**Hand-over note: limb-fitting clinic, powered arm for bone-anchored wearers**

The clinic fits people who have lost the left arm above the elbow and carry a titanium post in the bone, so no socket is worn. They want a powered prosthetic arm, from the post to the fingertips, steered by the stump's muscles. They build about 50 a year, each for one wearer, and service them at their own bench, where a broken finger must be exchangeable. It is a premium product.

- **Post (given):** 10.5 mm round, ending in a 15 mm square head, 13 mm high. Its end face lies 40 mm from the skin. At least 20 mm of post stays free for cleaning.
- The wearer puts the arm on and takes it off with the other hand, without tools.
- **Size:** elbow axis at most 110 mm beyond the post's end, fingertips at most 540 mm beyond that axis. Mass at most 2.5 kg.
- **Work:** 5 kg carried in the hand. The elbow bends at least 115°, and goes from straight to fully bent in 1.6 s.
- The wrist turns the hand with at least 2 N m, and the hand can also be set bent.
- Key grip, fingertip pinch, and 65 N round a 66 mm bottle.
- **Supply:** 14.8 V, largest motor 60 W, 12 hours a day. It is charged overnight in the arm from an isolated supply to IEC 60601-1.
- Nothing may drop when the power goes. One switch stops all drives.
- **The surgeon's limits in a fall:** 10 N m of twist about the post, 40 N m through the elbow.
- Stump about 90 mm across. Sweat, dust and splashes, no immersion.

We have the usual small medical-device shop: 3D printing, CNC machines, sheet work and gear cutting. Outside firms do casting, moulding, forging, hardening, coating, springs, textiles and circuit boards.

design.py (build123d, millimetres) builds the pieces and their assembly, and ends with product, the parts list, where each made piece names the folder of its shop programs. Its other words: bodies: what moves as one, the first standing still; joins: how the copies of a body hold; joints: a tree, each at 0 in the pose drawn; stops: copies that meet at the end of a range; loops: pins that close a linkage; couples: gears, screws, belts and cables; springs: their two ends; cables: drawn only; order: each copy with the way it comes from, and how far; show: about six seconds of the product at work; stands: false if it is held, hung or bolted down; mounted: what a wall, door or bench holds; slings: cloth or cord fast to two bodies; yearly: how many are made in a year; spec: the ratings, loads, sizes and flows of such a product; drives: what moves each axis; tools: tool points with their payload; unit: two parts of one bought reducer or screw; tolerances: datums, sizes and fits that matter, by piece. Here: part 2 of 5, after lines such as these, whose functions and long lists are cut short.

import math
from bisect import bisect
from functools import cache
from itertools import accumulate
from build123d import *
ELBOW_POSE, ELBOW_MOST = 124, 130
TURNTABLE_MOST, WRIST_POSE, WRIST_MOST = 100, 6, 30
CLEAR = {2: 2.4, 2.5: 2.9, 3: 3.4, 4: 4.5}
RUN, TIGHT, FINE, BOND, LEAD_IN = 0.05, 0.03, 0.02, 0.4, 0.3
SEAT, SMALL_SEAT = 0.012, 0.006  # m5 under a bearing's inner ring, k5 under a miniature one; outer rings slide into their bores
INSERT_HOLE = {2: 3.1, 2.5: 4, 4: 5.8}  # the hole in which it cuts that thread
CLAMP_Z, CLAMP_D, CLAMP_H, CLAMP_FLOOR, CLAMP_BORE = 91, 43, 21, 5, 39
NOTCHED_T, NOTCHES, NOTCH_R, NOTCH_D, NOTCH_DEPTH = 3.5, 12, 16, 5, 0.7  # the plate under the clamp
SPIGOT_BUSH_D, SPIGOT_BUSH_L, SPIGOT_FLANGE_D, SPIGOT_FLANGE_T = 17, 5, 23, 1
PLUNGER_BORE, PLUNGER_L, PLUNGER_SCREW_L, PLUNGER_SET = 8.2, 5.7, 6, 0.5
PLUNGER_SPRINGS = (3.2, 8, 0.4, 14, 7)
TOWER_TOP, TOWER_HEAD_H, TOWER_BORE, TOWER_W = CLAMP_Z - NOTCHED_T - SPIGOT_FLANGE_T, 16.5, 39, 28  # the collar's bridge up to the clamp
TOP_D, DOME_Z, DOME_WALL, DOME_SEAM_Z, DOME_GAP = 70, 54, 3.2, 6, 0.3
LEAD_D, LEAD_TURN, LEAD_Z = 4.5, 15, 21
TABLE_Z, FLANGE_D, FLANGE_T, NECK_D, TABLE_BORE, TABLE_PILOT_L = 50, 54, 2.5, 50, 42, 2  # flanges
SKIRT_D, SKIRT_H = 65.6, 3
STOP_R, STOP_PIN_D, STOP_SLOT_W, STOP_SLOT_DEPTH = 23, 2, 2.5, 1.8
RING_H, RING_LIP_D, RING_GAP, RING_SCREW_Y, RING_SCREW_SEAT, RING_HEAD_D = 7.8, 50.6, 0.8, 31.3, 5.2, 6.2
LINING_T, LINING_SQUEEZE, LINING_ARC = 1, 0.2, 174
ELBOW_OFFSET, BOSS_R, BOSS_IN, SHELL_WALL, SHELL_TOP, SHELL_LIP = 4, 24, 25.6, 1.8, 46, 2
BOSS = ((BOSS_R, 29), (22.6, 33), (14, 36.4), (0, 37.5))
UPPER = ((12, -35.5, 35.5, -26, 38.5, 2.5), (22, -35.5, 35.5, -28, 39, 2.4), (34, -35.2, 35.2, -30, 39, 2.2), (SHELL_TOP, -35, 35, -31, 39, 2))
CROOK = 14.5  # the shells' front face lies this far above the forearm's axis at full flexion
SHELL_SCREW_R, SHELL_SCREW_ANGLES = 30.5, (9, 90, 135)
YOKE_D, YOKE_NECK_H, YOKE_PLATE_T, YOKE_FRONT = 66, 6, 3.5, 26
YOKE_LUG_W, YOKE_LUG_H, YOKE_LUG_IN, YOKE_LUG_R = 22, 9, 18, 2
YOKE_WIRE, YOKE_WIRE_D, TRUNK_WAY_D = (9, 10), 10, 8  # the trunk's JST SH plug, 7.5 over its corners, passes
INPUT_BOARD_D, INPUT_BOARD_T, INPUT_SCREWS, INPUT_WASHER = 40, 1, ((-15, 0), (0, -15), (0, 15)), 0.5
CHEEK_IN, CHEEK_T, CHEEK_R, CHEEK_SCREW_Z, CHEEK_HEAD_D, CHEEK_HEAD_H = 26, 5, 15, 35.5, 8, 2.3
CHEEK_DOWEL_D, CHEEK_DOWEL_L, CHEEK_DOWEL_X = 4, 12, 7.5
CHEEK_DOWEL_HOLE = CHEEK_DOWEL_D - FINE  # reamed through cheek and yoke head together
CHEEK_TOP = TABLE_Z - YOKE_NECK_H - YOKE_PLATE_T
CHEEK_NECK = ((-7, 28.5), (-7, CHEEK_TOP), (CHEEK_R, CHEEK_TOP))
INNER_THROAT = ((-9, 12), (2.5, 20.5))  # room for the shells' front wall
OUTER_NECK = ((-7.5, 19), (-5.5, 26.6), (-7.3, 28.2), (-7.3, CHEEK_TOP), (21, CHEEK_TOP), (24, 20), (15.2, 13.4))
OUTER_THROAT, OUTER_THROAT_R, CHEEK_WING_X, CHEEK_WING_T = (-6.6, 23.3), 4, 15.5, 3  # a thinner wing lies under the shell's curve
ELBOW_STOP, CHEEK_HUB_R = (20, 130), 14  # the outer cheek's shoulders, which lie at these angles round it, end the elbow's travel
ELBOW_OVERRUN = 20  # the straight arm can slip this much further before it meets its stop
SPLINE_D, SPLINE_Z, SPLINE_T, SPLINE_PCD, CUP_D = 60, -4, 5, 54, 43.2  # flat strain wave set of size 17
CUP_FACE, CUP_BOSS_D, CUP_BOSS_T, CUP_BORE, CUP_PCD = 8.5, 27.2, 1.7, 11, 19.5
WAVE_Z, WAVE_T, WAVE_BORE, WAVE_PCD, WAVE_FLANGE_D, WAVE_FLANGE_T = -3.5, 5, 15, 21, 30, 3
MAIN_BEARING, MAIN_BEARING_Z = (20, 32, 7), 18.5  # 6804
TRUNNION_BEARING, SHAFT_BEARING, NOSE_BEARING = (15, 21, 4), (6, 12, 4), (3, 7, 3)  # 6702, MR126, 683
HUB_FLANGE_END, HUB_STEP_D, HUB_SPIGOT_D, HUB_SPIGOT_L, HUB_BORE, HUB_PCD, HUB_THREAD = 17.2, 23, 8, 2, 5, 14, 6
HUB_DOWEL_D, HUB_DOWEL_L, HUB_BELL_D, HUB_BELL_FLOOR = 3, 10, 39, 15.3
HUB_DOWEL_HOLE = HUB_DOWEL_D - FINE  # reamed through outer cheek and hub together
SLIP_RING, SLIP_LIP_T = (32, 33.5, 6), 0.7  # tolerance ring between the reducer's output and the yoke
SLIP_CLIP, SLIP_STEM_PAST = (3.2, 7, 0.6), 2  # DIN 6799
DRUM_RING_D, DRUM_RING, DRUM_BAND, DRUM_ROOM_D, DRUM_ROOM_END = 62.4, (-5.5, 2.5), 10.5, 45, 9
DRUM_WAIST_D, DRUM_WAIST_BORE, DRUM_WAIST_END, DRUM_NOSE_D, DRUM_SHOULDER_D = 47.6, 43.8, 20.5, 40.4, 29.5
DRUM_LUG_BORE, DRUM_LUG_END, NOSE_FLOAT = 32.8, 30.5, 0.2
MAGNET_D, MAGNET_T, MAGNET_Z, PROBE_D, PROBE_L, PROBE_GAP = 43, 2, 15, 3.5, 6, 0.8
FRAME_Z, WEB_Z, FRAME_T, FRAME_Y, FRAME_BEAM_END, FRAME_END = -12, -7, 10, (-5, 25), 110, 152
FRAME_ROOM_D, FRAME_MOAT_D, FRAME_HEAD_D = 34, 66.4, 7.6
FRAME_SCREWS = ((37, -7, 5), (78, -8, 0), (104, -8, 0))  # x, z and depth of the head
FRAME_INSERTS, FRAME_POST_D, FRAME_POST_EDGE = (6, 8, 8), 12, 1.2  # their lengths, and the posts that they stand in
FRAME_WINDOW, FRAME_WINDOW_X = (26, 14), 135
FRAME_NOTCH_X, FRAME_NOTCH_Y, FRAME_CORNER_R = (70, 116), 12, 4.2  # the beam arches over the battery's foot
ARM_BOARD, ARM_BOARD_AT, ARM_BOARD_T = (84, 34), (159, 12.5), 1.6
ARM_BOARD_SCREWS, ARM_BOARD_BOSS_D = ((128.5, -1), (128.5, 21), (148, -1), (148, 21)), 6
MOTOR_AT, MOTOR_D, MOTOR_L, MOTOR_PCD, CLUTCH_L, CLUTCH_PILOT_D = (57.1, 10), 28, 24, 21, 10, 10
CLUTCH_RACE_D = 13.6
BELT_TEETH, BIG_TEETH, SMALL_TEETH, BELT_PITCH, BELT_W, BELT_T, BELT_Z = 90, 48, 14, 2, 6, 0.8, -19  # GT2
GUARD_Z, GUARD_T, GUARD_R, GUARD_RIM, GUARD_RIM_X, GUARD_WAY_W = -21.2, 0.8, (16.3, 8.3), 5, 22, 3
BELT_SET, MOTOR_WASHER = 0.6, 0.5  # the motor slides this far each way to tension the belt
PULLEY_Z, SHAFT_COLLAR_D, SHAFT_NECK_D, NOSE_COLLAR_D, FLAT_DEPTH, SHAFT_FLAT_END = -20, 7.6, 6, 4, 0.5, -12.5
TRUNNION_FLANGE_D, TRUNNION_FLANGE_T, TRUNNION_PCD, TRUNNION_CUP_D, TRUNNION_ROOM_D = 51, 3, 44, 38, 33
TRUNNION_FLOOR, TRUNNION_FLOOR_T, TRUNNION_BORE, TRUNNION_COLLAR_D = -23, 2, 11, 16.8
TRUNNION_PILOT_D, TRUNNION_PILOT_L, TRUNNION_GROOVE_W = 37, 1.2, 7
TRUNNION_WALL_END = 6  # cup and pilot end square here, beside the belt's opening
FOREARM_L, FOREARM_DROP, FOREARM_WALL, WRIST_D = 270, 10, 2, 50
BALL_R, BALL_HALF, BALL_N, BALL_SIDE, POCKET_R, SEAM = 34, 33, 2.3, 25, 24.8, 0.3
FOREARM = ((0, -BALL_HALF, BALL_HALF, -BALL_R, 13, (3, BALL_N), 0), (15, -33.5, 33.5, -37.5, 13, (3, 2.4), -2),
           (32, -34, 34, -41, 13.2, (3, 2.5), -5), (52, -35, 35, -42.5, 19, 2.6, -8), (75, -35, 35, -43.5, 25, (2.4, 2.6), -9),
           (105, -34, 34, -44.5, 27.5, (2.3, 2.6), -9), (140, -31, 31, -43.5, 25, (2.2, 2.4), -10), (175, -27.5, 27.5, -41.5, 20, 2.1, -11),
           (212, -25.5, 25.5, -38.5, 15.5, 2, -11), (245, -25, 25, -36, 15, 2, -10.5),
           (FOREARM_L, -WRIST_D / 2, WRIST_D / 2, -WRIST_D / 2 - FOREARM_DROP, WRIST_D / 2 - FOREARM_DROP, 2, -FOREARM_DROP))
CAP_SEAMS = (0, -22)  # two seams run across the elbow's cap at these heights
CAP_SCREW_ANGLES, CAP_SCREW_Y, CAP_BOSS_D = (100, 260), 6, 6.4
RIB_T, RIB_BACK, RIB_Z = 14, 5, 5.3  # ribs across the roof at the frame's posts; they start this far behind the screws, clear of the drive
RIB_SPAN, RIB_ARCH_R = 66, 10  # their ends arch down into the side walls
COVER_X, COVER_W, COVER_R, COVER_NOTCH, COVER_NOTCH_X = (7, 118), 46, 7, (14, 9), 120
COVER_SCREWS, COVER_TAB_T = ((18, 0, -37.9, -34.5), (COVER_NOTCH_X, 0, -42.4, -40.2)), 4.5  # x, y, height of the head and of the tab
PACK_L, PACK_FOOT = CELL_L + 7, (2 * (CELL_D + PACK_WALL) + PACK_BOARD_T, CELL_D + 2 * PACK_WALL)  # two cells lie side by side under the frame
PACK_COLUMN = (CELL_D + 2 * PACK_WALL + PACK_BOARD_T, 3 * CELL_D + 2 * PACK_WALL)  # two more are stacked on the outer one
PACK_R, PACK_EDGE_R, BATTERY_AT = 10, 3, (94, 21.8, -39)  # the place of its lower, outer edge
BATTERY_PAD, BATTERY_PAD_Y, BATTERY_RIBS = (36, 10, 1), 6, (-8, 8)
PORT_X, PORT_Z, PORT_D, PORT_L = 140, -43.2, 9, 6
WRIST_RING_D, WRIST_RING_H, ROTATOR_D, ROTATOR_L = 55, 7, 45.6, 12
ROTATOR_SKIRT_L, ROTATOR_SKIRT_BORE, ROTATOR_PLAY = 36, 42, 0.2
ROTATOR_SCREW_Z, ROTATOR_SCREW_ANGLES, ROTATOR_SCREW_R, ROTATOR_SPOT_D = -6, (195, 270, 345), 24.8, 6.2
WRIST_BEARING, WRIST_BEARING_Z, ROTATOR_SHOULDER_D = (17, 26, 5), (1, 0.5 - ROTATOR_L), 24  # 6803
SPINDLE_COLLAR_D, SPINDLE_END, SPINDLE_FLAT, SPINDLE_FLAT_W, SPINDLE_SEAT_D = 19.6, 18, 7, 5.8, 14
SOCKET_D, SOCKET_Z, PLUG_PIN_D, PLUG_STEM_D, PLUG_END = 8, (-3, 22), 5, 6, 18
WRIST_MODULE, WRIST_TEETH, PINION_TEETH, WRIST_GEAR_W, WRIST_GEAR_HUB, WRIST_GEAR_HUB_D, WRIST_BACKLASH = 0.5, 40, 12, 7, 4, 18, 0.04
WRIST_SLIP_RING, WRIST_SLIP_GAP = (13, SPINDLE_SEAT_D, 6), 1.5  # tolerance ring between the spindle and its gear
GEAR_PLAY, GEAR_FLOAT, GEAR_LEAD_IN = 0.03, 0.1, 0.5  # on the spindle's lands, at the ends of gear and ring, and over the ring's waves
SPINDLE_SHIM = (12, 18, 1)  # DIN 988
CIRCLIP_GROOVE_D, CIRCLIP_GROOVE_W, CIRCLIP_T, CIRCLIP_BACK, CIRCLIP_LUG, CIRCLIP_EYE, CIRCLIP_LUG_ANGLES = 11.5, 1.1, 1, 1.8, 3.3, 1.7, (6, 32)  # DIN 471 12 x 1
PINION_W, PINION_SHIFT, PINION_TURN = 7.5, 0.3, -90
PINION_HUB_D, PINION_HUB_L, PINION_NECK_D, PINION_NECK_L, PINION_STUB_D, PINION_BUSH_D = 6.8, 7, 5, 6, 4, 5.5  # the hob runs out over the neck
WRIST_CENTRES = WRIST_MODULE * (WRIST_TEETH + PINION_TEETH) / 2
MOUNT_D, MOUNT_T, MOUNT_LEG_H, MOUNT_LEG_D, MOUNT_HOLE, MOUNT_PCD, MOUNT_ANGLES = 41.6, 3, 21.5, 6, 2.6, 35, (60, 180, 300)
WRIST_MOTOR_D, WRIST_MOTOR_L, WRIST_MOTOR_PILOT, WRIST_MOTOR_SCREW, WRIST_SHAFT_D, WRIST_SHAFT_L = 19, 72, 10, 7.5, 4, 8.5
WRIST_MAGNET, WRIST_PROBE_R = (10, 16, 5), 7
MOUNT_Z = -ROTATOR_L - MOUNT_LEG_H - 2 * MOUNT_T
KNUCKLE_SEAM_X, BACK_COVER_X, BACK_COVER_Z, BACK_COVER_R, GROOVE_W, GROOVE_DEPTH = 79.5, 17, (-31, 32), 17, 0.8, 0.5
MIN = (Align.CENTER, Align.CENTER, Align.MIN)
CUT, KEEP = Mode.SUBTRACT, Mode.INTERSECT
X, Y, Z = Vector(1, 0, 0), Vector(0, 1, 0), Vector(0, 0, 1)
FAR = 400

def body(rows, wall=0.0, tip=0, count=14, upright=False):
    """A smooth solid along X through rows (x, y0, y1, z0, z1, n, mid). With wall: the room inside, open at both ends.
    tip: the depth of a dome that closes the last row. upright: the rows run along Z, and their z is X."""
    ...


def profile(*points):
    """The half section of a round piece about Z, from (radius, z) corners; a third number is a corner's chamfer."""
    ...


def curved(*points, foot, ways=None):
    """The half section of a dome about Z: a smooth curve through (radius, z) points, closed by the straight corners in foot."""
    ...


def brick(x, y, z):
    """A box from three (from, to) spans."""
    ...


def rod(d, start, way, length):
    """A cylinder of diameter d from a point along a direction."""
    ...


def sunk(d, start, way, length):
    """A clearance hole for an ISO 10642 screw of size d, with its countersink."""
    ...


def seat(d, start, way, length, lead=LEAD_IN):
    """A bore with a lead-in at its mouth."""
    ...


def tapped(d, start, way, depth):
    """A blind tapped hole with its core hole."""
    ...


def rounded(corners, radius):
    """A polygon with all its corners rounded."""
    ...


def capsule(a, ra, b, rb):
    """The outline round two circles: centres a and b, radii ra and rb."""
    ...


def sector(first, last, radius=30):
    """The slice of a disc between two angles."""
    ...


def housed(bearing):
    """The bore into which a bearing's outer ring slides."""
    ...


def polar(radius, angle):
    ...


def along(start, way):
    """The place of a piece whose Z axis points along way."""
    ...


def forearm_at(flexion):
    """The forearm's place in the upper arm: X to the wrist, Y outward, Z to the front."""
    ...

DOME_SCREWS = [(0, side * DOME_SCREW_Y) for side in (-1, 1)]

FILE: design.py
# ---------------------------------------------------------------- turntable

SKIRT_Z, TOWER_H = DOME_Z - TABLE_Z, TOWER_TOP - TABLE_Z
TOWER_ROOF = TOWER_H - TOWER_HEAD_H
COLLAR = ((TOWER_BORE / 2, -TABLE_PILOT_L, LEAD_IN), ((TABLE_BORE - RUN) / 2, -TABLE_PILOT_L, LEAD_IN), ((TABLE_BORE - RUN) / 2, 0), (FLANGE_D / 2, 0, LEAD_IN),
          (FLANGE_D / 2, FLANGE_T), (NECK_D / 2, FLANGE_T), (NECK_D / 2, SKIRT_Z), (SKIRT_D / 2, SKIRT_Z), (SKIRT_D / 2, SKIRT_Z + SKIRT_H, LEAD_IN),
          (CLAMP_D / 2, SKIRT_Z + SKIRT_H), (CLAMP_D / 2, TOWER_H, 0.5), (SPIGOT_BUSH_D / 2, TOWER_H, LEAD_IN), (SPIGOT_BUSH_D / 2, TOWER_ROOF, LEAD_IN),
          (TOWER_BORE / 2, TOWER_ROOF))
PLUNGERS, PLUNGER_TIP = [polar(NOTCH_R, LEAD_TURN + angle) for angle in (90, 270)], TOWER_H + SPIGOT_FLANGE_T + NOTCH_DEPTH
PLUNGER_SEAT = PLUNGER_TIP - PLUNGER_L - PLUNGER_SPRINGS[-1]
STOP_SWEEP = TURNTABLE_MOST - math.degrees((STOP_SLOT_W - STOP_PIN_D) / 2 / STOP_R)


def make_collar():
    """Carries the arm from the clamp's bushes to the turntable in one piece; the leads pass through the open sides of its bridge."""
    with BuildPart() as collar:
        revolve(profile(*COLLAR), Axis.Z)
        with PolarLocations(0, 2, LEAD_TURN):
            add(brick((TOWER_W / 2, SKIRT_D), (-SKIRT_D, SKIRT_D), (SKIRT_Z + SKIRT_H, FAR)), mode=CUT)
        with Locations(*PLUNGERS):
            add([rod(PLUNGER_BORE, (0, 0, PLUNGER_SEAT - PLUNGER_SET), Z, TOWER_H), rod(6, (0, 0, TOWER_ROOF), Z, TOWER_H)], mode=CUT)
        add([sunk(2, (x, y, SKIRT_Z), Z, SKIRT_H) for x, y in DOME_SCREWS], mode=CUT)
        with BuildSketch():
            SlotArc(Edge.make_circle(STOP_R, start_angle=-STOP_SWEEP, end_angle=STOP_SWEEP), STOP_SLOT_W)
        extrude(amount=STOP_SLOT_DEPTH, mode=CUT)
    return collar.part


RING_GROOVE_D, RING_THREAD = FLANGE_D + 2 * (LINING_T - LINING_SQUEEZE), 6.5
RING = ((RING_LIP_D / 2, -RING_H / 2), (TOP_D / 2, -RING_H / 2, LEAD_IN), (TOP_D / 2, RING_H / 2, LEAD_IN), (RING_LIP_D / 2, RING_H / 2),
        (RING_LIP_D / 2, FLANGE_T + RUN), (RING_GROOVE_D / 2, FLANGE_T + RUN), (RING_GROOVE_D / 2, -FLANGE_T - RUN), (RING_LIP_D / 2, -FLANGE_T - RUN))


def make_ring_lining():
    """The friction facing in a ring half; it gives enough to grip both flanges alike."""
    outside = RING_GROOVE_D / 2
    strip = profile((outside - LINING_T, -FLANGE_T), (outside, -FLANGE_T), (outside, FLANGE_T), (outside - LINING_T, FLANGE_T))
    with BuildPart() as lining:
        revolve(strip, Axis.Z, LINING_ARC)
    return lining.part


def make_front_ring():
    with BuildPart() as ring:
        revolve(profile(*RING), Axis.Z)
        split(bisect_by=Plane.YZ.offset(-RING_GAP / 2), keep=Keep.BOTTOM)
        with GridLocations(0, 2 * RING_SCREW_Y, 1, 2):
            add(tapped(3, (-RING_GAP / 2, 0, 0), -X, RING_THREAD), mode=CUT)
    return ring.part


def make_rear_ring():
    with BuildPart() as ring:
        revolve(profile(*RING), Axis.Z)
        split(bisect_by=Plane.YZ.offset(RING_GAP / 2))
        with GridLocations(0, 2 * RING_SCREW_Y, 1, 2):
            add(rod(CLEAR[3], (0, 0, 0), X, TOP_D), mode=CUT)
        with BuildSketch(Plane.YZ.offset(RING_SCREW_SEAT)):
            with GridLocations(2 * RING_SCREW_Y + RING_HEAD_D, 0, 2, 1):
                SlotCenterToCenter(RING_HEAD_D, RING_HEAD_D)
        extrude(amount=TOP_D, mode=CUT)
    return ring.part


YOKE_UNDER = -YOKE_NECK_H - YOKE_PLATE_T
YOKE = ((0, -YOKE_NECK_H), (TABLE_BORE / 2, -YOKE_NECK_H), (TABLE_BORE / 2, 0, LEAD_IN), (FLANGE_D / 2, 0, LEAD_IN), (FLANGE_D / 2, -FLANGE_T),
        (NECK_D / 2, -FLANGE_T), (NECK_D / 2, -YOKE_NECK_H), (YOKE_D / 2, -YOKE_NECK_H), (YOKE_D / 2, YOKE_UNDER), (0, YOKE_UNDER))
SHELL_SCREWS = [polar(SHELL_SCREW_R, side * angle) for side in (-1, 1) for angle in SHELL_SCREW_ANGLES]
STOP_PIN_SUNK = 4.5


def make_yoke_head():
    """The elbow's top flange, with two lugs for the cheeks."""
    with BuildPart() as yoke:
        revolve(profile(*YOKE), Axis.Z)
        with BuildSketch(Plane.XY.offset(YOKE_UNDER)):
            with GridLocations(0, CHEEK_IN + YOKE_LUG_IN, 1, 2):
                RectangleRounded(YOKE_LUG_W, CHEEK_IN - YOKE_LUG_IN, YOKE_LUG_R)
        extrude(amount=-YOKE_LUG_H)
        add(brick((-FAR, -YOKE_FRONT - 0.2), (-FAR, FAR), (-FAR, -YOKE_NECK_H)), mode=CUT)
        with Locations(*SHELL_SCREWS):
            Cylinder(1, FAR, mode=CUT)
        with Locations(*INPUT_SCREWS):
            add(rod(2.5, (0, 0, 0), -Z, -YOKE_UNDER), mode=CUT)
        with Locations(YOKE_WIRE):
            Cylinder(YOKE_WIRE_D / 2, FAR, mode=CUT)
        add(rod(STOP_PIN_D - FINE, (STOP_R, 0, 0), -Z, STOP_PIN_SUNK), mode=CUT)
        add([rod(d, (x, -YOKE_D, CHEEK_SCREW_Z - TABLE_Z), Y, 2 * YOKE_D) for x, d in ((-CHEEK_DOWEL_X, CHEEK_DOWEL_HOLE), (0, 4), (CHEEK_DOWEL_X, CHEEK_DOWEL_HOLE))], mode=CUT)
    return yoke.part


def make_trunk_grommet():
    bore, neck, lip, top = TRUNK_WAY_D / 2, YOKE_WIRE_D / 2, YOKE_WIRE_D / 2 + 0.8, YOKE_PLATE_T + 0.4
    with BuildPart() as grommet:
        revolve(profile((bore, -0.4, 0.3), (lip, -0.4), (lip, 0), (neck, 0), (neck, YOKE_PLATE_T), (lip, YOKE_PLATE_T), (lip, top), (bore, top, 0.3)), Axis.Z)
    return grommet.part


def make_input_board():
    with BuildPart() as board:
        with BuildSketch():
            Circle(INPUT_BOARD_D / 2)
            with Locations(*INPUT_SCREWS):
                Circle(1.35, mode=CUT)
            with Locations(YOKE_WIRE):
                Circle(TRUNK_WAY_D / 2, mode=CUT)
        extrude(amount=INPUT_BOARD_T)
    return board.part


# ---------------------------------------------------------------- elbow yoke

CHEEK_SCREW = (ELBOW_OFFSET, CHEEK_SCREW_Z)
CHEEK_DOWELS = [(ELBOW_OFFSET + side * CHEEK_DOWEL_X, CHEEK_SCREW_Z) for side in (-1, 1)]
HUB_SCREWS, HUB_DOWELS = ([polar(HUB_PCD / 2, first + 120 * k) for k in range(3)] for first in (0, 60))


def cheek_outline(hub, corners, radius):
    """A round hub and its neck, with the inside corners rounded for the mill."""
    with BuildSketch() as outline:
        Circle(hub)
        add(Face(Wire.make_polygon([Vector(*p) for p in corners[::-1]])))
        fillet(outline.vertices().filter_by(lambda v: 1 < v.Y < CHEEK_TOP - 1 and (math.hypot(v.X, v.Y) < CHEEK_HUB_R + 0.1 or abs(v.X) <= 7)), radius)
    return outline.sketch


def outer_cheek_outline():
    """A hub with two stop shoulders, and a neck with a round throat for the shell's crease."""
    rear, front = (polar(DRUM_NOSE_D / 2, angle) for angle in ELBOW_STOP)
    with BuildSketch() as outline:
        Circle(CHEEK_HUB_R)
        Polygon(rear, *OUTER_NECK[::-1], front, (0, 0), align=None)
        with Locations(OUTER_THROAT):
            Circle(OUTER_THROAT_R, mode=CUT)
        fillet(outline.vertices().filter_by(lambda v: v.Y > 1 and math.hypot(v.X, v.Y) < CHEEK_HUB_R + 0.1), 2.1)
        fillet(outline.vertices().sort_by_distance(OUTER_NECK[-1])[0], 3.2)
    return outline.sketch


def make_outer_cheek():
    """Takes the elbow's torque from the hub to the yoke head through pressed dowels; z = 0 is its inner face."""
    with BuildPart() as cheek:
        extrude(outer_cheek_outline(), CHEEK_T, dir=Z)
        add(brick((CHEEK_WING_X, FAR), (OUTER_NECK[-1][1], FAR), (CHEEK_WING_T, FAR)), mode=CUT)
        add(seat(HUB_SPIGOT_D, (0, 0, 0), Z, CHEEK_T), mode=CUT)
        for places, d in ((HUB_SCREWS, CLEAR[3]), (HUB_DOWELS, HUB_DOWEL_HOLE), (CHEEK_DOWELS, CHEEK_DOWEL_HOLE)):
            with Locations(*places):
                Cylinder(d / 2, FAR, mode=CUT)
        with Locations((*CHEEK_SCREW, CHEEK_T)):
            CounterBoreHole(CLEAR[4] / 2, CHEEK_HEAD_D / 2, CHEEK_HEAD_H)
    return cheek.part


def make_inner_cheek():
    """Carries the trunnion's bearing; z = 0 is the face toward the forearm."""
    _, outside, width = TRUNNION_BEARING
    with BuildPart() as cheek:
        extrude(cheek_outline(CHEEK_R, (*INNER_THROAT, *CHEEK_NECK, (CHEEK_R, 0)), 3.2), CHEEK_T, dir=-Z)
        add(seat(housed(TRUNNION_BEARING), (0, 0, 0), -Z, width), mode=CUT)
        Cylinder(outside / 2 - 1, FAR, mode=CUT)
        with Locations(*CHEEK_DOWELS):
            Cylinder(CHEEK_DOWEL_HOLE / 2, FAR, mode=CUT)
        with Locations(along((*CHEEK_SCREW, -CHEEK_T), -Z)):
            CounterBoreHole(CLEAR[4] / 2, CHEEK_HEAD_D / 2, CHEEK_HEAD_H)
    return cheek.part


@cache
def ball(grow=0.0, half=BALL_SIDE):
    """The elbow's ball about Y, cut off at each side."""
    radius = lambda y: (BALL_R + grow) * (1 - abs(y / (BALL_HALF + grow)) ** BALL_N) ** (1 / BALL_N)
    edge = [(radius(half * k / 4), half * k / 4) for k in range(-4, 5)]
    return Solid.revolve(Rot(0, 0, 180) * curved(*edge, foot=[(0, half), (0, -half)]), 360, Axis.Z).rotate(Axis.X, 90).rotate(Axis.Y, 45)


def boss(wall):
    """The round side boss about -Y, or with wall the room in it."""
    crown = [(max(r - wall * math.cos(k * math.pi / 6), 0), y - wall * math.sin(k * math.pi / 6)) for k, (r, y) in enumerate(BOSS)]
    crown[-1] = (0, crown[-1][1])
    foot = BOSS_IN - 1 - wall
    return Solid.revolve(curved(*crown, foot=[(0, foot), (crown[0][0], foot)], ways=[Y, -X]), 360, Axis.Z).rotate(Axis.Z, 80).rotate(Axis.X, 90)


def crook(wall):
    """What the forearm takes from the shells' front at full flexion."""
    return brick((-100, 100), (-100, 100), (-100, CROOK + wall)).moved(forearm_at(ELBOW_MOST))


@cache
def make_outer_shell():
    """The outer half of the elbow's housing; its lip is screwed to the yoke head."""
    rows = ((UPPER[0][0] + SHELL_WALL + 1, *UPPER[0][1:]), *UPPER[1:])
    with BuildPart() as room:
        add(body(rows, SHELL_WALL, count=5, upright=True))
        add(crook(SHELL_WALL), mode=CUT)
        split(bisect_by=Plane.XY.offset(SHELL_TOP - SHELL_LIP), keep=Keep.BOTTOM)
        add(boss(SHELL_WALL))
    with BuildPart() as shell:
        add(body(UPPER, count=5, upright=True))
        add(crook(0), mode=CUT)
        split(bisect_by=Plane.XZ.offset(SEAM / 2))
        add(boss(0))
        add(room.part, mode=CUT)
        with BuildSketch(Plane.XZ.offset(BOSS_IN - 2)):  # the crease is rounded inside to suit the cheek's throat
            with Locations(OUTER_THROAT):
                Rectangle(3 * OUTER_THROAT_R, 3 * OUTER_THROAT_R, align=(Align.MIN, Align.CENTER))
                Circle(OUTER_THROAT_R - BOND, mode=CUT)
        extrude(amount=CHEEK_T + 2 + 2 * BOND, mode=CUT)
        add([ball(0.8, BOSS_IN), rod(2 * BOSS_R + 3, (0, 0, 0), -Y, BOSS_IN)], mode=CUT)
        with Locations((ELBOW_OFFSET, 0, SHELL_TOP)):
            add(rod(NECK_D + 0.8, (0, 0, 1), -Z, SHELL_LIP + 1), mode=CUT)
            add([sunk(2, (x, y, 0), -Z, SHELL_LIP) for x, y in SHELL_SCREWS if y < 0], mode=CUT)
    return shell.part


def make_inner_shell():
    with BuildPart() as shell:
        add(mirror(make_outer_shell(), Plane.XZ, mode=Mode.PRIVATE))
    return shell.part


# ---------------------------------------------------------------- elbow drive

SPLINE_SCREWS, CUP_SCREWS = ([polar(pcd / 2, 22.5 + 45 * k) for k in range(8)] for pcd in (SPLINE_PCD, CUP_PCD))
WAVE_SCREWS = [polar(WAVE_PCD / 2, 90 * k) for k in range(4)]
TRUNNION_SCREWS = [polar(TRUNNION_PCD / 2, 60 * k) for k in range(1, 6)]
BELT_ANGLE = math.degrees(math.atan2(*MOTOR_AT[::-1]))
MOTOR_SCREWS = [polar(MOTOR_PCD / 2, BELT_ANGLE + 180 + 120 * k) for k in range(3)]
NOSE_Z, HUB_DOWEL_SUNK = CUP_FACE - CUP_BOSS_T, HUB_DOWEL_L - CHEEK_T + 1
NOSE_FLOOR = NOSE_Z + NOSE_BEARING[2] + NOSE_FLOAT
HUB_END = CHEEK_IN + HUB_SPIGOT_L
HUB = ((SLIP_RING[1] / 2, CUP_FACE, LEAD_IN), (HUB_BELL_D / 2, CUP_FACE, LEAD_IN), (HUB_BELL_D / 2, HUB_FLANGE_END, LEAD_IN), (HUB_STEP_D / 2, HUB_FLANGE_END),
       (HUB_STEP_D / 2, MAIN_BEARING_Z), ((MAIN_BEARING[0] + SEAT) / 2, MAIN_BEARING_Z), ((MAIN_BEARING[0] + SEAT) / 2, CHEEK_IN, LEAD_IN),
       ((HUB_SPIGOT_D - FINE) / 2, CHEEK_IN), ((HUB_SPIGOT_D - FINE) / 2, HUB_END, LEAD_IN), (HUB_BORE / 2, HUB_END), (HUB_BORE / 2, HUB_BELL_FLOOR, 0.5),
       (SLIP_RING[1] / 2, HUB_BELL_FLOOR))
SLIP_SEAT, SLIP_GROOVE = (CUP_FACE + SLIP_LIP_T, HUB_BELL_FLOOR), (HUB_END, HUB_END + SLIP_CLIP[2] + RUN)


def make_output_hub():
    """It is dowelled to the outer cheek and carries the angle magnet, so that the angle still reads true after a slip; its bell holds the tolerance ring."""
    with BuildPart() as hub:
        revolve(profile(*HUB), Axis.Z)
        add([tapped(3, (x, y, CHEEK_IN), -Z, HUB_THREAD) for x, y in HUB_SCREWS], mode=CUT)
        add([rod(HUB_DOWEL_HOLE, (x, y, CHEEK_IN), -Z, HUB_DOWEL_SUNK) for x, y in HUB_DOWELS], mode=CUT)
    return hub.part


def slip_drum_corners(stock=0.0):
    bore, rim, lip = (housed(NOSE_BEARING) - stock) / 2, (SLIP_RING[0] + stock) / 2, (SLIP_RING[1] - BOND) / 2
    stem, end = (HUB_BORE - FINE + stock) / 2, HUB_END + SLIP_STEM_PAST
    return ((bore, NOSE_Z, LEAD_IN), ((CUP_BORE - FINE) / 2, NOSE_Z, LEAD_IN), ((CUP_BORE - FINE) / 2, CUP_FACE), (lip, CUP_FACE), (lip, SLIP_SEAT[0]),
            (rim, SLIP_SEAT[0]), (rim, SLIP_SEAT[1], 0.5), (stem, SLIP_SEAT[1]), (stem, SLIP_GROOVE[0]), *((SLIP_CLIP[0] / 2, z) for z in SLIP_GROOVE),
            (stem, SLIP_GROOVE[1]), (stem, end, LEAD_IN + stock / 2), (0, end), (0, NOSE_FLOOR + 1), (HUB_BORE / 2, NOSE_FLOOR + 1), (HUB_BORE / 2, NOSE_FLOOR),
            (bore, NOSE_FLOOR))


def make_slip_drum():
    """The reducer's cup is bolted to it. At 35 N m it turns in the output hub, so that in a fall the forearm gives without turning gears or motor."""
    with BuildPart() as drum:
        revolve(profile(*slip_drum_corners()), Axis.Z)
        with Locations(*CUP_SCREWS):
            Cylinder(2, FAR, mode=CUT)
    return drum.part


def make_drum_clip():
    groove, outside, thick = SLIP_CLIP
    with BuildPart() as clip:
        with BuildSketch():
            Circle(outside / 2)
            Circle(groove / 2, mode=CUT)
            Rectangle(outside, 0.85 * groove, align=(Align.MIN, Align.CENTER), mode=CUT)
        extrude(amount=thick)
    return clip.part


DRUM_END, SPLINE_END = MAIN_BEARING_Z + MAIN_BEARING[2], SPLINE_Z + SPLINE_T
DRUM = (((SPLINE_D + FINE) / 2, DRUM_RING[0], LEAD_IN), (DRUM_RING_D / 2, DRUM_RING[0], LEAD_IN), (DRUM_RING_D / 2, DRUM_RING[1], LEAD_IN), (SPLINE_D / 2, DRUM_RING[1]),
        (SPLINE_D / 2, DRUM_BAND), (DRUM_WAIST_D / 2, DRUM_BAND), (DRUM_WAIST_D / 2, DRUM_WAIST_END, 1), (DRUM_NOSE_D / 2, DRUM_WAIST_END),
        (DRUM_NOSE_D / 2, DRUM_LUG_END, LEAD_IN), (DRUM_LUG_BORE / 2, DRUM_LUG_END, LEAD_IN), (DRUM_LUG_BORE / 2, DRUM_END), (housed(MAIN_BEARING) / 2, DRUM_END - 0.4),
        (housed(MAIN_BEARING) / 2, MAIN_BEARING_Z), (DRUM_SHOULDER_D / 2, MAIN_BEARING_Z), (DRUM_SHOULDER_D / 2, MAIN_BEARING_Z - 1), (DRUM_WAIST_BORE / 2, MAIN_BEARING_Z - 1),
        (DRUM_WAIST_BORE / 2, DRUM_ROOM_END), (DRUM_ROOM_D / 2, DRUM_ROOM_END), (DRUM_ROOM_D / 2, SPLINE_END), ((SPLINE_D + FINE) / 2, SPLINE_END))

CAP_SCREW_WAYS = [Vector(*polar(1, -angle)) for angle in CAP_SCREW_ANGLES]


def make_drive_housing():
    """Its rim centres the circular spline on the frame; the lug on its nose meets the outer cheek's shoulders, past straight and fully bent."""
    with BuildPart() as drum:
        revolve(profile(*DRUM), Axis.Z)
        extrude(Pos(0, 0, DRUM_END) * sector(ELBOW_STOP[0] + 90 - ELBOW_OVERRUN, ELBOW_STOP[1] + 90 + ELBOW_MOST), DRUM_LUG_END - DRUM_END, dir=Z, mode=CUT)
        add([rod(3.2, (x, y, SPLINE_END), Z, DRUM_BAND) for x, y in SPLINE_SCREWS], mode=CUT)
        add(rod(PROBE_D, (0, 0, MAGNET_Z), X, SPLINE_D), mode=CUT)
        add([rod(2.5, Z * CAP_SCREW_Y, way, SPLINE_D) for way in CAP_SCREW_WAYS], mode=CUT)
    return drum.part


def make_elbow_frame():
    """Carries reducer, motor and board, and is screwed under the forearm's roof."""
    top, width, middle = FRAME_Z + FRAME_T, FRAME_Y[1] - FRAME_Y[0], sum(FRAME_Y) / 2
    with BuildPart() as frame:
        with BuildSketch(Plane.XY.offset(FRAME_Z)) as plan:
            Circle((SPLINE_D - RUN) / 2)
            with Locations((FRAME_END / 2, middle)):
                Rectangle(FRAME_END, width)
            with Locations((FRAME_NOTCH_X[0], FRAME_NOTCH_Y)):
                Rectangle(FRAME_NOTCH_X[1] - FRAME_NOTCH_X[0], width, align=Align.MIN, mode=CUT)
            fillet(plan.vertices().filter_by(lambda v: v.X > 1), FRAME_CORNER_R)
        extrude(amount=FRAME_T)
        with BuildSketch(Plane.XY.offset(WEB_Z)):
            Circle(FRAME_MOAT_D / 2)
            with Locations((0, FRAME_Y[1])):
                Rectangle(SPLINE_D - 4, width)
            with Locations((MOTOR_AT[0], middle)):
                Rectangle(MOTOR_D + 2 * BELT_SET + 0.4, 2 * width)
            with Locations((FRAME_BEAM_END + FAR / 2, 0)):
                Rectangle(FAR, FAR)
        extrude(amount=FRAME_T, mode=CUT)
        add(brick((MOTOR_AT[0], FAR), (-FAR, FAR), (SPLINE_Z, FAR)), mode=CUT)
        with BuildSketch(Plane.XY.offset(WEB_Z)):
            Circle((SPLINE_D - RUN) / 2)
            Circle(FRAME_ROOM_D / 2, mode=CUT)
        extrude(amount=SPLINE_Z - WEB_Z)
        with Locations(*[(x, y, WEB_Z) for x, y in ARM_BOARD_SCREWS]):
            Cylinder(ARM_BOARD_BOSS_D / 2, top - WEB_Z, align=MIN)
            Cylinder(1.25, FAR, mode=CUT)
        with BuildSketch(Plane.XY.offset(FRAME_Z)):
            with Locations((FRAME_WINDOW_X, middle)):
                SlotOverall(*FRAME_WINDOW)
            with Locations(MOTOR_AT):
                SlotCenterToCenter(2 * BELT_SET, CLUTCH_PILOT_D + 0.1, rotation=BELT_ANGLE)
                with Locations(*MOTOR_SCREWS):
                    SlotCenterToCenter(2 * BELT_SET, CLEAR[2.5], rotation=BELT_ANGLE)
        extrude(amount=FRAME_T, mode=CUT)
        with BuildSketch(Plane.XY.offset(FRAME_Z)):
            Circle(TRUNNION_PILOT_D / 2)
            Circle(TRUNNION_PILOT_D / 2 - TRUNNION_GROOVE_W, mode=CUT)
        extrude(amount=TRUNNION_PILOT_L + 0.2, mode=CUT)
        add([seat(housed(SHAFT_BEARING), (0, 0, WEB_Z), -Z, SHAFT_BEARING[2]), rod(SHAFT_BEARING[1] - 2, (0, 0, 0), -Z, FAR)], mode=CUT)
        with Locations(*SPLINE_SCREWS, *TRUNNION_SCREWS):
            Cylinder(1.5, FAR, mode=CUT)
        for x, z, head in FRAME_SCREWS:
            add([rod(CLEAR[4], (x, FRAME_Y[1], z), -Y, width), rod(FRAME_HEAD_D, (x, FRAME_Y[1] - head, z), Y, width)], mode=CUT)
    return frame.part


TRUNNION_END, TRUNNION_TOP = -CHEEK_IN - TRUNNION_BEARING[2], FRAME_Z + TRUNNION_PILOT_L
TRUNNION = ((TRUNNION_ROOM_D / 2, TRUNNION_TOP), ((TRUNNION_PILOT_D - RUN) / 2, TRUNNION_TOP, LEAD_IN), ((TRUNNION_PILOT_D - RUN) / 2, FRAME_Z),
            (TRUNNION_FLANGE_D / 2, FRAME_Z, LEAD_IN), (TRUNNION_FLANGE_D / 2, FRAME_Z - TRUNNION_FLANGE_T, LEAD_IN),
            (TRUNNION_CUP_D / 2, FRAME_Z - TRUNNION_FLANGE_T), (TRUNNION_CUP_D / 2, TRUNNION_FLOOR - TRUNNION_FLOOR_T, 0.5),
            (TRUNNION_COLLAR_D / 2, TRUNNION_FLOOR - TRUNNION_FLOOR_T), (TRUNNION_COLLAR_D / 2, -CHEEK_IN), ((TRUNNION_BEARING[0] + SEAT) / 2, -CHEEK_IN),
            ((TRUNNION_BEARING[0] + SEAT) / 2, TRUNNION_END, LEAD_IN), (TRUNNION_BORE / 2, TRUNNION_END, 0.5), (TRUNNION_BORE / 2, TRUNNION_FLOOR, 0.5),
            (TRUNNION_ROOM_D / 2, TRUNNION_FLOOR))


def make_trunnion():
    """A cup over the big pulley, open toward the motor; the wires cross the elbow through its hollow pin."""
    with BuildPart() as trunnion:
        revolve(profile(*TRUNNION), Axis.Z)
        add(brick((0, FAR), (-TRUNNION_ROOM_D / 2, TRUNNION_ROOM_D / 2), (TRUNNION_FLOOR, 0)), mode=CUT)
        add([brick((TRUNNION_WALL_END, FAR), (-FAR, FAR), span) for span in ((TRUNNION_FLOOR, FRAME_Z - TRUNNION_FLANGE_T), (FRAME_Z, 0))], mode=CUT)
        with Locations(*TRUNNION_SCREWS):
            Cylinder(1.6, FAR, mode=CUT)
    return trunnion.part


SHAFT_R, NOSE_R, BONDED_R = (SHAFT_BEARING[0] + SMALL_SEAT) / 2, (NOSE_BEARING[0] + SMALL_SEAT) / 2, (SHAFT_BEARING[0] - TIGHT) / 2
FLANGE_Z, WAVE_END = WAVE_Z - WAVE_FLANGE_T, WAVE_Z + WAVE_T
SHAFT = ((0, PULLEY_Z), (BONDED_R, PULLEY_Z, LEAD_IN), (BONDED_R, WEB_Z - SHAFT_BEARING[2] - 0.5), (SHAFT_R, WEB_Z - SHAFT_BEARING[2]), (SHAFT_R, WEB_Z),
         (SHAFT_COLLAR_D / 2, WEB_Z), (SHAFT_COLLAR_D / 2, FLANGE_Z), (WAVE_FLANGE_D / 2, FLANGE_Z), (WAVE_FLANGE_D / 2, WAVE_Z, LEAD_IN), ((WAVE_BORE - FINE) / 2, WAVE_Z),
         ((WAVE_BORE - FINE) / 2, WAVE_END, LEAD_IN), (SHAFT_NECK_D / 2, WAVE_END), (SHAFT_NECK_D / 2, NOSE_Z - 1), (NOSE_COLLAR_D / 2, NOSE_Z), (NOSE_R, NOSE_Z),
         (NOSE_R, NOSE_Z + NOSE_BEARING[2], LEAD_IN), (0, NOSE_Z + NOSE_BEARING[2]))


def keyed(d, z0, z1):
    """A shaft of diameter d with a flat."""
    return rod(d, (0, 0, z0), Z, z1 - z0).cut(brick((d / 2 - FLAT_DEPTH, d), (-d, d), (z0, z1)))


def make_input_shaft():
    """The wave generator is screwed to its flange; the pulley is keyed by the flat, and bonded."""
    with BuildPart() as shaft:
        revolve(profile(*SHAFT), Axis.Z)
        add(brick((BONDED_R - FLAT_DEPTH, FAR), (-FAR, FAR), (-FAR, SHAFT_FLAT_END)), mode=CUT)
        add([sunk(3, (x, y, FLANGE_Z), Z, WAVE_FLANGE_T) for x, y in WAVE_SCREWS], mode=CUT)
    return shaft.part


def make_circular_spline():
    with BuildPart() as spline:
        revolve(profile((CUP_D / 2 + 0.1, SPLINE_Z), (SPLINE_D / 2, SPLINE_Z, LEAD_IN), (SPLINE_D / 2, SPLINE_END, LEAD_IN), (CUP_D / 2 + 0.1, SPLINE_END)), Axis.Z)
        with Locations(*SPLINE_SCREWS):
            Cylinder(CLEAR[3] / 2, FAR, mode=CUT)
    return spline.part


def make_flexspline():
    with BuildPart() as cup:
        revolve(profile((CUP_D / 2 - 0.5, WAVE_Z), (CUP_D / 2, WAVE_Z), (CUP_D / 2, NOSE_Z + 0.5, 0.6), (CUP_BOSS_D / 2, NOSE_Z + 0.5), (CUP_BOSS_D / 2, CUP_FACE),
                        (CUP_BORE / 2, CUP_FACE), (CUP_BORE / 2, NOSE_Z), (CUP_D / 2 - 0.5, NOSE_Z, 0.3)), Axis.Z)
        with Locations(*CUP_SCREWS):
            Cylinder(CLEAR[4] / 2, FAR, mode=CUT)
    return cup.part


def make_wave_generator():
    rim = CUP_D / 2 - 0.55
    with BuildPart() as wave:
        revolve(profile((WAVE_BORE / 2, WAVE_Z, LEAD_IN), (rim, WAVE_Z), (rim, WAVE_END, 0.5), (WAVE_BORE / 2, WAVE_END)), Axis.Z)
        with Locations(*WAVE_SCREWS):
            Cylinder(1.5, FAR, mode=CUT)
    return wave.part


def make_angle_magnet():
    with BuildPart() as magnet:
        Cylinder(MAGNET_D / 2, MAGNET_T)
        Cylinder(HUB_BELL_D / 2 + 0.05, FAR, mode=CUT)
    return magnet.part


def make_angle_probe():
    with BuildPart() as probe:
        Cylinder(PROBE_D / 2 - 0.05, PROBE_L, align=MIN)
    return probe.part


def pulley_radius(teeth):
    """GT2: the pitch line lies 0.254 outside the teeth."""
    return teeth * BELT_PITCH / (2 * math.pi) - 0.254


def make_big_pulley():
    radius = pulley_radius(BIG_TEETH)
    with BuildPart() as pulley:
        with BuildSketch(Plane.XY.offset(PULLEY_Z)):
            Circle(radius)
            with PolarLocations(radius - 0.2, BIG_TEETH):
                Circle(0.55, mode=CUT)
        extrude(amount=FRAME_Z - 0.5 - PULLEY_Z)
        add(rod(SHAFT_COLLAR_D, (0, 0, PULLEY_Z), Z, WEB_Z - SHAFT_BEARING[2] - PULLEY_Z))
        add([keyed(SHAFT_BEARING[0], PULLEY_Z, 0), rod(SHAFT_BEARING[0], (0, 0, SHAFT_FLAT_END - 0.5), Z, FAR)], mode=CUT)
    return pulley.part


def make_small_pulley():
    radius = pulley_radius(SMALL_TEETH)
    with BuildPart() as pulley:
        with BuildSketch(Plane.XY.offset(BELT_Z - 0.2)):
            Circle(radius)
            with PolarLocations(radius - 0.2, SMALL_TEETH):
                Circle(0.55, mode=CUT)
        extrude(amount=BELT_W + 0.4)
        add([rod(2 * radius + 3, (0, 0, BELT_Z - 0.2), -Z, 0.8), rod(2 * radius + 3, (0, 0, BELT_Z + BELT_W + 0.2), Z, 0.5)])
        add(keyed(5, -FAR, FAR), mode=CUT)
    return pulley.part


def make_belt():
    big, small = pulley_radius(BIG_TEETH), pulley_radius(SMALL_TEETH)
    with BuildPart() as belt:
        with BuildSketch(Plane.XY.offset(BELT_Z)):
            add(capsule((0, 0), big + BELT_T, MOTOR_AT, small + BELT_T))
            add(capsule((0, 0), big, MOTOR_AT, small), mode=CUT)
        extrude(amount=BELT_W)
    return belt.part


def make_belt_guard():
    """Lies between the belt and the trunk, which runs in the channel on its back; x points to the motor."""
    reach, top = math.hypot(*MOTOR_AT), GUARD_Z + GUARD_T
    outline = lambda grow: capsule((0, 0), GUARD_R[0] + 2 + grow, (reach, 0), GUARD_R[1] + grow)
    with BuildPart() as guard:
        extrude(Pos(0, 0, GUARD_Z) * outline(0), GUARD_T + GUARD_RIM, dir=Z)
        extrude(Pos(0, 0, top) * outline(-1), GUARD_RIM, dir=Z, mode=CUT)
        split(bisect_by=Plane.YZ.offset(GUARD_RIM_X))
        add([brick((0, reach), (-FAR, 0), (top, 0)), brick((0, reach), (-FAR, -GUARD_R[1]), (GUARD_Z, 0))], mode=CUT)  # the forearm's roof shuts this side
        extrude(Pos(0, 0, GUARD_Z) * capsule((0, 0), GUARD_R[0], (reach, 0), GUARD_WAY_W), GUARD_T, dir=Z)
        with BuildSketch(Plane.XY.offset(TRUNNION_FLOOR)):
            Circle(GUARD_R[0])
            Rectangle(reach, GUARD_WAY_W + 2, align=(Align.MIN, Align.CENTER))
            Circle(TRUNNION_BORE / 2 + 1, mode=CUT)
            Rectangle(reach, GUARD_WAY_W, align=(Align.MIN, Align.CENTER), mode=CUT)
        extrude(amount=GUARD_Z - TRUNNION_FLOOR)
    return guard.part


MOTOR_Z, MOTOR_FOOT, CLUTCH_FLOOR = WEB_Z + CLUTCH_L, 5, WEB_Z + 2


def make_clutch_case():
    """Sprung rollers jam between the output cam and the race in this case until the motor's pins push them free."""
    with BuildPart() as case:
        revolve(profile((2.6, WEB_Z - 2), (CLUTCH_PILOT_D / 2, WEB_Z - 2, LEAD_IN), (CLUTCH_PILOT_D / 2, WEB_Z), (MOTOR_D / 2, WEB_Z), (MOTOR_D / 2, MOTOR_Z), (4.1, MOTOR_Z),
                        (4.1, MOTOR_Z - 2), (CLUTCH_RACE_D / 2, MOTOR_Z - 2), (CLUTCH_RACE_D / 2, CLUTCH_FLOOR), (2.6, CLUTCH_FLOOR)), Axis.Z)
        with Locations(*MOTOR_SCREWS):
            Cylinder(CLEAR[2.5] / 2, FAR, mode=CUT)
    return case.part


def make_clutch_core():
    cam = CLUTCH_RACE_D / 2 - RUN
    with BuildPart() as core:
        revolve(profile((0, FRAME_Z), (2.5, FRAME_Z), (2.5, WEB_Z + 2.05), (cam, WEB_Z + 2.05), (cam, MOTOR_Z - 2.05), (4, MOTOR_Z - 2.05), (4, MOTOR_Z - 0.5), (0, MOTOR_Z - 0.5)), Axis.Z)
        add(keyed(5 - TIGHT, PULLEY_Z, FRAME_Z))
        add(keyed(4, MOTOR_Z - 6, MOTOR_Z), mode=CUT)
    return core.part


def make_elbow_stator():
    with BuildPart() as stator:
        revolve(profile((2.05, 0), (MOTOR_D / 2, 0), (MOTOR_D / 2, MOTOR_FOOT), (5, MOTOR_FOOT), (5, MOTOR_FOOT + 1.5), (11, MOTOR_FOOT + 1.5, 1), (11, MOTOR_L - 3.5, 1),
                        (4, MOTOR_L - 3.5), (4, MOTOR_L - 2.05), (2.05, MOTOR_L - 2.05)), Axis.Z)
        with Locations(*MOTOR_SCREWS):
            Cylinder(1.25, MOTOR_FOOT, align=MIN, mode=CUT)
    return stator.part


def make_elbow_rotor():
    with BuildPart() as rotor:
        revolve(profile((0, 0), (2, 0), (2, MOTOR_L - 2), (11.3, MOTOR_L - 2), (11.3, MOTOR_FOOT + 0.5), (MOTOR_D / 2, MOTOR_FOOT + 0.5), (MOTOR_D / 2, MOTOR_L, 1.5), (0, MOTOR_L)), Axis.Z)
        add(keyed(4 - FINE, -5.5, 0))
    return rotor.part


def make_arm_board():
    with BuildPart() as board:
        with BuildSketch():
            RectangleRounded(*ARM_BOARD, 2)
            with Locations(*[(x - ARM_BOARD_AT[0], y - ARM_BOARD_AT[1]) for x, y in ARM_BOARD_SCREWS]):
                Circle(1.35, mode=CUT)
        extrude(amount=ARM_BOARD_T)
    return board.part


# ---------------------------------------------------------------- forearm

def side_pockets():
    return [rod(2 * POCKET_R, (0, side * BALL_SIDE, 0), Y * side, 20) for side in (-1, 1)]


def scoop(wall):
    """The dent that takes the turntable's front edge at full flexion."""
    table = rod(TOP_D + 1.6 + 2 * wall, (ELBOW_OFFSET, 0, 0), Z, DOME_Z + 30).moved(forearm_at(ELBOW_MOST).inverse())
    return table.cut(brick((-100, 200), (-100, 100), (-100, CROOK - 0.7 - wall)), brick((-100, BALL_R - 1), (-100, 100), (-100, 200)))


def cover_outline(shrink):
    x0, x1, y = COVER_X[0] + shrink, COVER_X[1] - shrink, COVER_W / 2 - shrink
    return Pos(0, 0, -20) * rounded([(x0, -y), (x1, -y), (x1, y), (x0, y)], COVER_R - shrink)


def cover_tab(x, y, z, grow=0.0):
    """The tab behind the cover that takes one of its screws."""
    span = (2, x + 4.5 + grow) if x < sum(COVER_X) / 2 else (x - 4.5 - grow, x + 13)
    return brick(span, (y - 4.5 - grow, y + 4.5 + grow), (z, z + COVER_TAB_T))


def cover_notch(z, shrink=0.0):
    """The finger notch ahead of the cover; its floor is the cover's lug."""
    with BuildSketch(Plane.XY.offset(z)) as notch:
        with Locations((COVER_NOTCH_X, 0)):
            SlotOverall(*(size - 2 * shrink for size in COVER_NOTCH), rotation=90)
    return notch.sketch


def pack_outline(grow=0.0, rise=0.0):
    """The battery across the forearm, an L round its four cells."""
    (foot_w, foot_h), (column_w, column_h) = PACK_FOOT, PACK_COLUMN
    inner, toe, top = -column_w - grow, -foot_w - grow, column_h + rise
    with BuildSketch(Plane.YZ) as outline:
        Polygon((grow, 0), (grow, top), (inner, top), (inner, foot_h), (toe, foot_h), (toe, 0), align=None)
        fillet(outline.vertices().filter_by(lambda v: abs(v.X - inner) > 1), PACK_R + grow)
        fillet(outline.vertices().filter_by(lambda v: abs(v.X - inner) < 1), PACK_EDGE_R)
    return outline.sketch


def make_forearm_shell():
    """Its end is a long round seat, which takes the hand's moment from the rotator's skirt: 5 MPa in the rim under the rated load."""
    outer, inner, roof = body(FOREARM, count=20), body(FOREARM, FOREARM_WALL, count=20), -FRAME_Y[0]
    front, bore, end = brick((-1, 100), (-100, 100), (3, 100)), (ROTATOR_D + ROTATOR_PLAY) / 2, -ROTATOR_SKIRT_L
    wrist_seat = profile((0, 0), (bore + LEAD_IN, 0), (bore, -LEAD_IN), (bore, end), (bore + LEAD_IN, end), (bore - 1, end - 3), (0, end - 3))
    post = Solid.revolve(profile((0, 0), (FRAME_POST_D / 2, 0, FRAME_POST_EDGE), (FRAME_POST_D / 2, 40), (0, 40)), 360, Axis.Z)
    with BuildPart() as posts:
        add([brick((x - RIB_BACK, x - RIB_BACK + RIB_T), (-FAR, FAR), (RIB_Z - RIB_ARCH_R, FAR)) for x, *_ in FRAME_SCREWS])
        with BuildSketch(Plane.YZ):
            with Locations((0, RIB_Z)):
                RectangleRounded(RIB_SPAN, FAR, RIB_ARCH_R, align=(Align.CENTER, Align.MAX))
        extrude(amount=FAR, mode=CUT)
        add([Pos(x, y, roof) * post for x, y, _ in FRAME_SCREWS])
        add(body(FOREARM, FOREARM_WALL / 2, count=20).cut(scoop(FOREARM_WALL / 2)), mode=KEEP)
        # the ribs' notches take the top of the pack, and squeeze its pad
        extrude(Pos(BATTERY_AT) * pack_outline(SEAM, BATTERY_PAD[2] - SEAM), PACK_L / 2 + 1, both=True, mode=CUT)
        add([cover_tab(x, y, z).cut(rod(DRUM_RING_D + 1, (0, -10, 0), Y, 20)) for x, y, _, z in COVER_SCREWS])
        add([brick((COVER_X[1] + 0.5, COVER_X[1] + 9), (-9, 9), (-43, -38)), rod(PORT_D + 4, (PORT_X, 0, PORT_Z + 1.2), Z, PORT_L - 1.2)])
    with BuildPart() as shell:
        add(outer)
        add(ball().intersect(front))
        add(inner.cut(scoop(FOREARM_WALL), brick((FOREARM_L - ROTATOR_SKIRT_L, FAR), (-FAR, FAR), (-FAR, FAR))), mode=CUT)
        add(Pos(FOREARM_L, 0, -FOREARM_DROP) * Rot(0, 90, 0) * Solid.revolve(wrist_seat, 360, Axis.Z), mode=CUT)
        add(ball(-FOREARM_WALL, BALL_SIDE + 1).intersect(front), mode=CUT)
        split(bisect_by=Plane.YZ.offset(SEAM / 2))
        add(side_pockets(), mode=CUT)
        add(scoop(0), mode=CUT)
        extrude(cover_outline(0), -40, mode=CUT)
        add(posts.part)
        add([rod(INSERT_HOLE[4], (x, y, roof), Z, length + 1) for (x, y, _), length in zip(FRAME_SCREWS, FRAME_INSERTS)], mode=CUT)
        add([rod(INSERT_HOLE[2.5], (x, y, z), Z, COVER_TAB_T) for x, y, _, z in COVER_SCREWS], mode=CUT)
        add(rod(PORT_D + BOND, (PORT_X, 0, PORT_Z - 2), Z, PORT_L + 4), mode=CUT)
        extrude(cover_notch(COVER_SCREWS[1][3]), 5, dir=-Z, mode=CUT)
        for angle in ROTATOR_SCREW_ANGLES:
            way = Vector(*polar(1, angle)).rotate(Axis.Y, 90)
            head = Vector(FOREARM_L + ROTATOR_SCREW_Z, 0, -FOREARM_DROP) + way * ROTATOR_SCREW_R
            add([rod(CLEAR[3], head, -way, 4), rod(ROTATOR_SPOT_D, head, way, 1)], mode=CUT)
    return shell.part


def make_battery_cover():
    """The pack is bonded to its ribs. It is charged in the arm, and renewed with the cover."""
    x, _, z = BATTERY_AT
    reach, (*_, floor, top) = PACK_L / 2 - PACK_EDGE_R, COVER_SCREWS[1]
    with BuildPart() as cover:
        extrude(cover_outline(SEAM), -40)
        add(body(FOREARM, count=20), mode=KEEP)
        add(body(FOREARM, FOREARM_WALL, count=20), mode=CUT)
        for y in BATTERY_RIBS:
            add(brick((x - reach, x + reach), (y - 2, y + 2), (-FAR, z)).intersect(body(FOREARM, FOREARM_WALL / 2, count=20)))
        add(brick((x + reach, COVER_X[1] - SEAM), (-COVER_NOTCH[1] / 2, COVER_NOTCH[1] / 2), (floor - 1, top)))
        extrude(cover_notch(floor, SEAM), top - floor, dir=Z)
        add([rod(7.4, (x, y, head + 0.8), Z, tab - head - 0.8) for x, y, head, tab in COVER_SCREWS])
        add([cover_tab(x, y, tab, SEAM) for x, y, _, tab in COVER_SCREWS], mode=CUT)
        for x, y, head, tab in COVER_SCREWS:
            add([sunk(2.5, (x, y, head), Z, tab - head), rod(5.6, (x, y, head), -Z, 2)], mode=CUT)
    return cover.part


def cap_screw_place(angle):
    way = Vector(*polar(1, angle)).rotate(Axis.X, 90)
    return way * (BALL_R - 0.7) + Y * CAP_SCREW_Y, way


def make_elbow_cap():
    with BuildPart() as cap:
        add(ball())
        for z in CAP_SEAMS:
            add(brick((-FAR, 1), (-FAR, FAR), (z - GROOVE_W / 2, z + GROOVE_W / 2)).cut(ball(-GROOVE_DEPTH, BALL_SIDE + 1)), mode=CUT)
        add(ball(-FOREARM_WALL, BALL_SIDE + 1), mode=CUT)
        add([rod(CAP_BOSS_D, at - way * 0.5, -way, 6) for at, way in map(cap_screw_place, CAP_SCREW_ANGLES)])
        add(rod(SPLINE_D, (0, -10, 0), Y, 20), mode=CUT)
        for at, way in map(cap_screw_place, CAP_SCREW_ANGLES):
            add([sunk(2.5, at, -way, 8), rod(5.6, at, way, 1)], mode=CUT)
        split(bisect_by=Plane.YZ.offset(-SEAM / 2), keep=Keep.BOTTOM)
    return cap.part


def make_battery():
    with BuildPart() as battery:
        extrude(pack_outline(), PACK_L / 2, both=True)
        chamfer(battery.faces().filter_by(Axis.X).edges(), 0.5)
    return battery.part


def make_battery_pad():
    """Foam between the pack and the roof's ribs."""
    with BuildPart() as pad:
        with BuildSketch():
            RectangleRounded(*BATTERY_PAD[:2], 2)
        extrude(amount=BATTERY_PAD[2])
    return pad.part


def make_charge_port():
    with BuildPart() as port:
        revolve(profile((0, 0.6), (1, 0.6), (1, 1), (3.2, 1), (3.2, 0), (PORT_D / 2, 0), (PORT_D / 2, PORT_L), (0, PORT_L)), Axis.Z)
    return port.part


# ---------------------------------------------------------------- wrist rotator

MOUNT_SCREWS, MOUNT_THREADS = ([polar(MOUNT_PCD / 2, angle + turn) for angle in MOUNT_ANGLES] for turn in (0, PINION_TURN))
ROTATOR_SCREW_WAYS = [Vector(*polar(1, angle)) for angle in ROTATOR_SCREW_ANGLES]
MOUNT_THREAD, ROTATOR_THREAD = 9, 5
ROTATOR = ((housed(WRIST_BEARING) / 2, -ROTATOR_L, LEAD_IN), (ROTATOR_SKIRT_BORE / 2, -ROTATOR_L), (ROTATOR_SKIRT_BORE / 2, -ROTATOR_SKIRT_L, LEAD_IN),
           (ROTATOR_D / 2, -ROTATOR_SKIRT_L, 0.6), (ROTATOR_D / 2, 0), (WRIST_RING_D / 2, 0, 1.2),
           (WRIST_RING_D / 2, WRIST_RING_H, 1.2), (housed(WRIST_BEARING) / 2, WRIST_RING_H, LEAD_IN), (housed(WRIST_BEARING) / 2, WRIST_BEARING_Z[0]),
           (ROTATOR_SHOULDER_D / 2, WRIST_BEARING_Z[0]), (ROTATOR_SHOULDER_D / 2, WRIST_BEARING_Z[1] + WRIST_BEARING[2]),
           (housed(WRIST_BEARING) / 2, WRIST_BEARING_Z[1] + WRIST_BEARING[2]))


def make_rotator_housing():
    """Its skirt bears in the forearm over its whole length, so that the three screws hold it only against pulling and turning."""
    with BuildPart() as housing:
        revolve(profile(*ROTATOR), Axis.Z)
        add([tapped(2.5, (x, y, -ROTATOR_L), Z, MOUNT_THREAD) for x, y in MOUNT_THREADS], mode=CUT)
        add([tapped(3, way * ROTATOR_D / 2 + Z * ROTATOR_SCREW_Z, -way, ROTATOR_THREAD) for way in ROTATOR_SCREW_WAYS], mode=CUT)
    return housing.part


def make_motor_mount():
    with BuildPart() as mount:
        Cylinder(MOUNT_D / 2, MOUNT_T, align=MIN)
        with Locations(*MOUNT_SCREWS):
            Cylinder(MOUNT_LEG_D / 2, MOUNT_T + MOUNT_LEG_H, align=MIN)
            Cylinder(MOUNT_HOLE / 2, FAR, mode=CUT)
        Cylinder(PLUG_STEM_D / 2, FAR, mode=CUT)
        with Locations((-WRIST_PROBE_R, 0)):
            Cylinder(PROBE_D / 2, FAR, mode=CUT)
        with Locations((WRIST_CENTRES, 0)):
            Cylinder(WRIST_MOTOR_PILOT / 2, FAR, mode=CUT)
            add([sunk(2, (0, side * WRIST_MOTOR_SCREW, MOUNT_T), -Z, MOUNT_T) for side in (-1, 1)], mode=CUT)
    return mount.part


def make_pinion_plate():
    """Lies under the mount's legs; its bush carries the pinion's far end, and with it three quarters of the tooth load."""
    with BuildPart() as plate:
        with BuildSketch():
            Circle(MOUNT_D / 2)
            Circle(WRIST_GEAR_HUB_D / 2 + SEAM, mode=CUT)
            with Locations(*MOUNT_SCREWS):
                Circle(MOUNT_HOLE / 2, mode=CUT)
        extrude(amount=MOUNT_T)
        add(seat(PINION_BUSH_D, (WRIST_CENTRES, 0, MOUNT_T), -Z, MOUNT_T), mode=CUT)
    return plate.part


GEAR_END = WRIST_BEARING_Z[1] - WRIST_GEAR_HUB - WRIST_GEAR_W
WRIST_SLIP_Z, SHIM_Z = (GEAR_END + WRIST_BEARING_Z[1]) / 2, GEAR_END - GEAR_FLOAT - SPINDLE_SHIM[2]
WRIST_SLIP_GROOVE = [WRIST_SLIP_Z + side * (WRIST_SLIP_RING[2] / 2 + GEAR_FLOAT) for side in (-1, 1)]
CIRCLIP_GROOVE = (SHIM_Z - CIRCLIP_GROOVE_W, SHIM_Z)
SPINDLE_TAIL, SPINDLE_LAND_R, SPINDLE_STEP_R = MOUNT_Z + PROBE_L + PROBE_GAP, (SPINDLE_SEAT_D - GEAR_PLAY) / 2, (SPINDLE_SHIM[0] - FINE) / 2
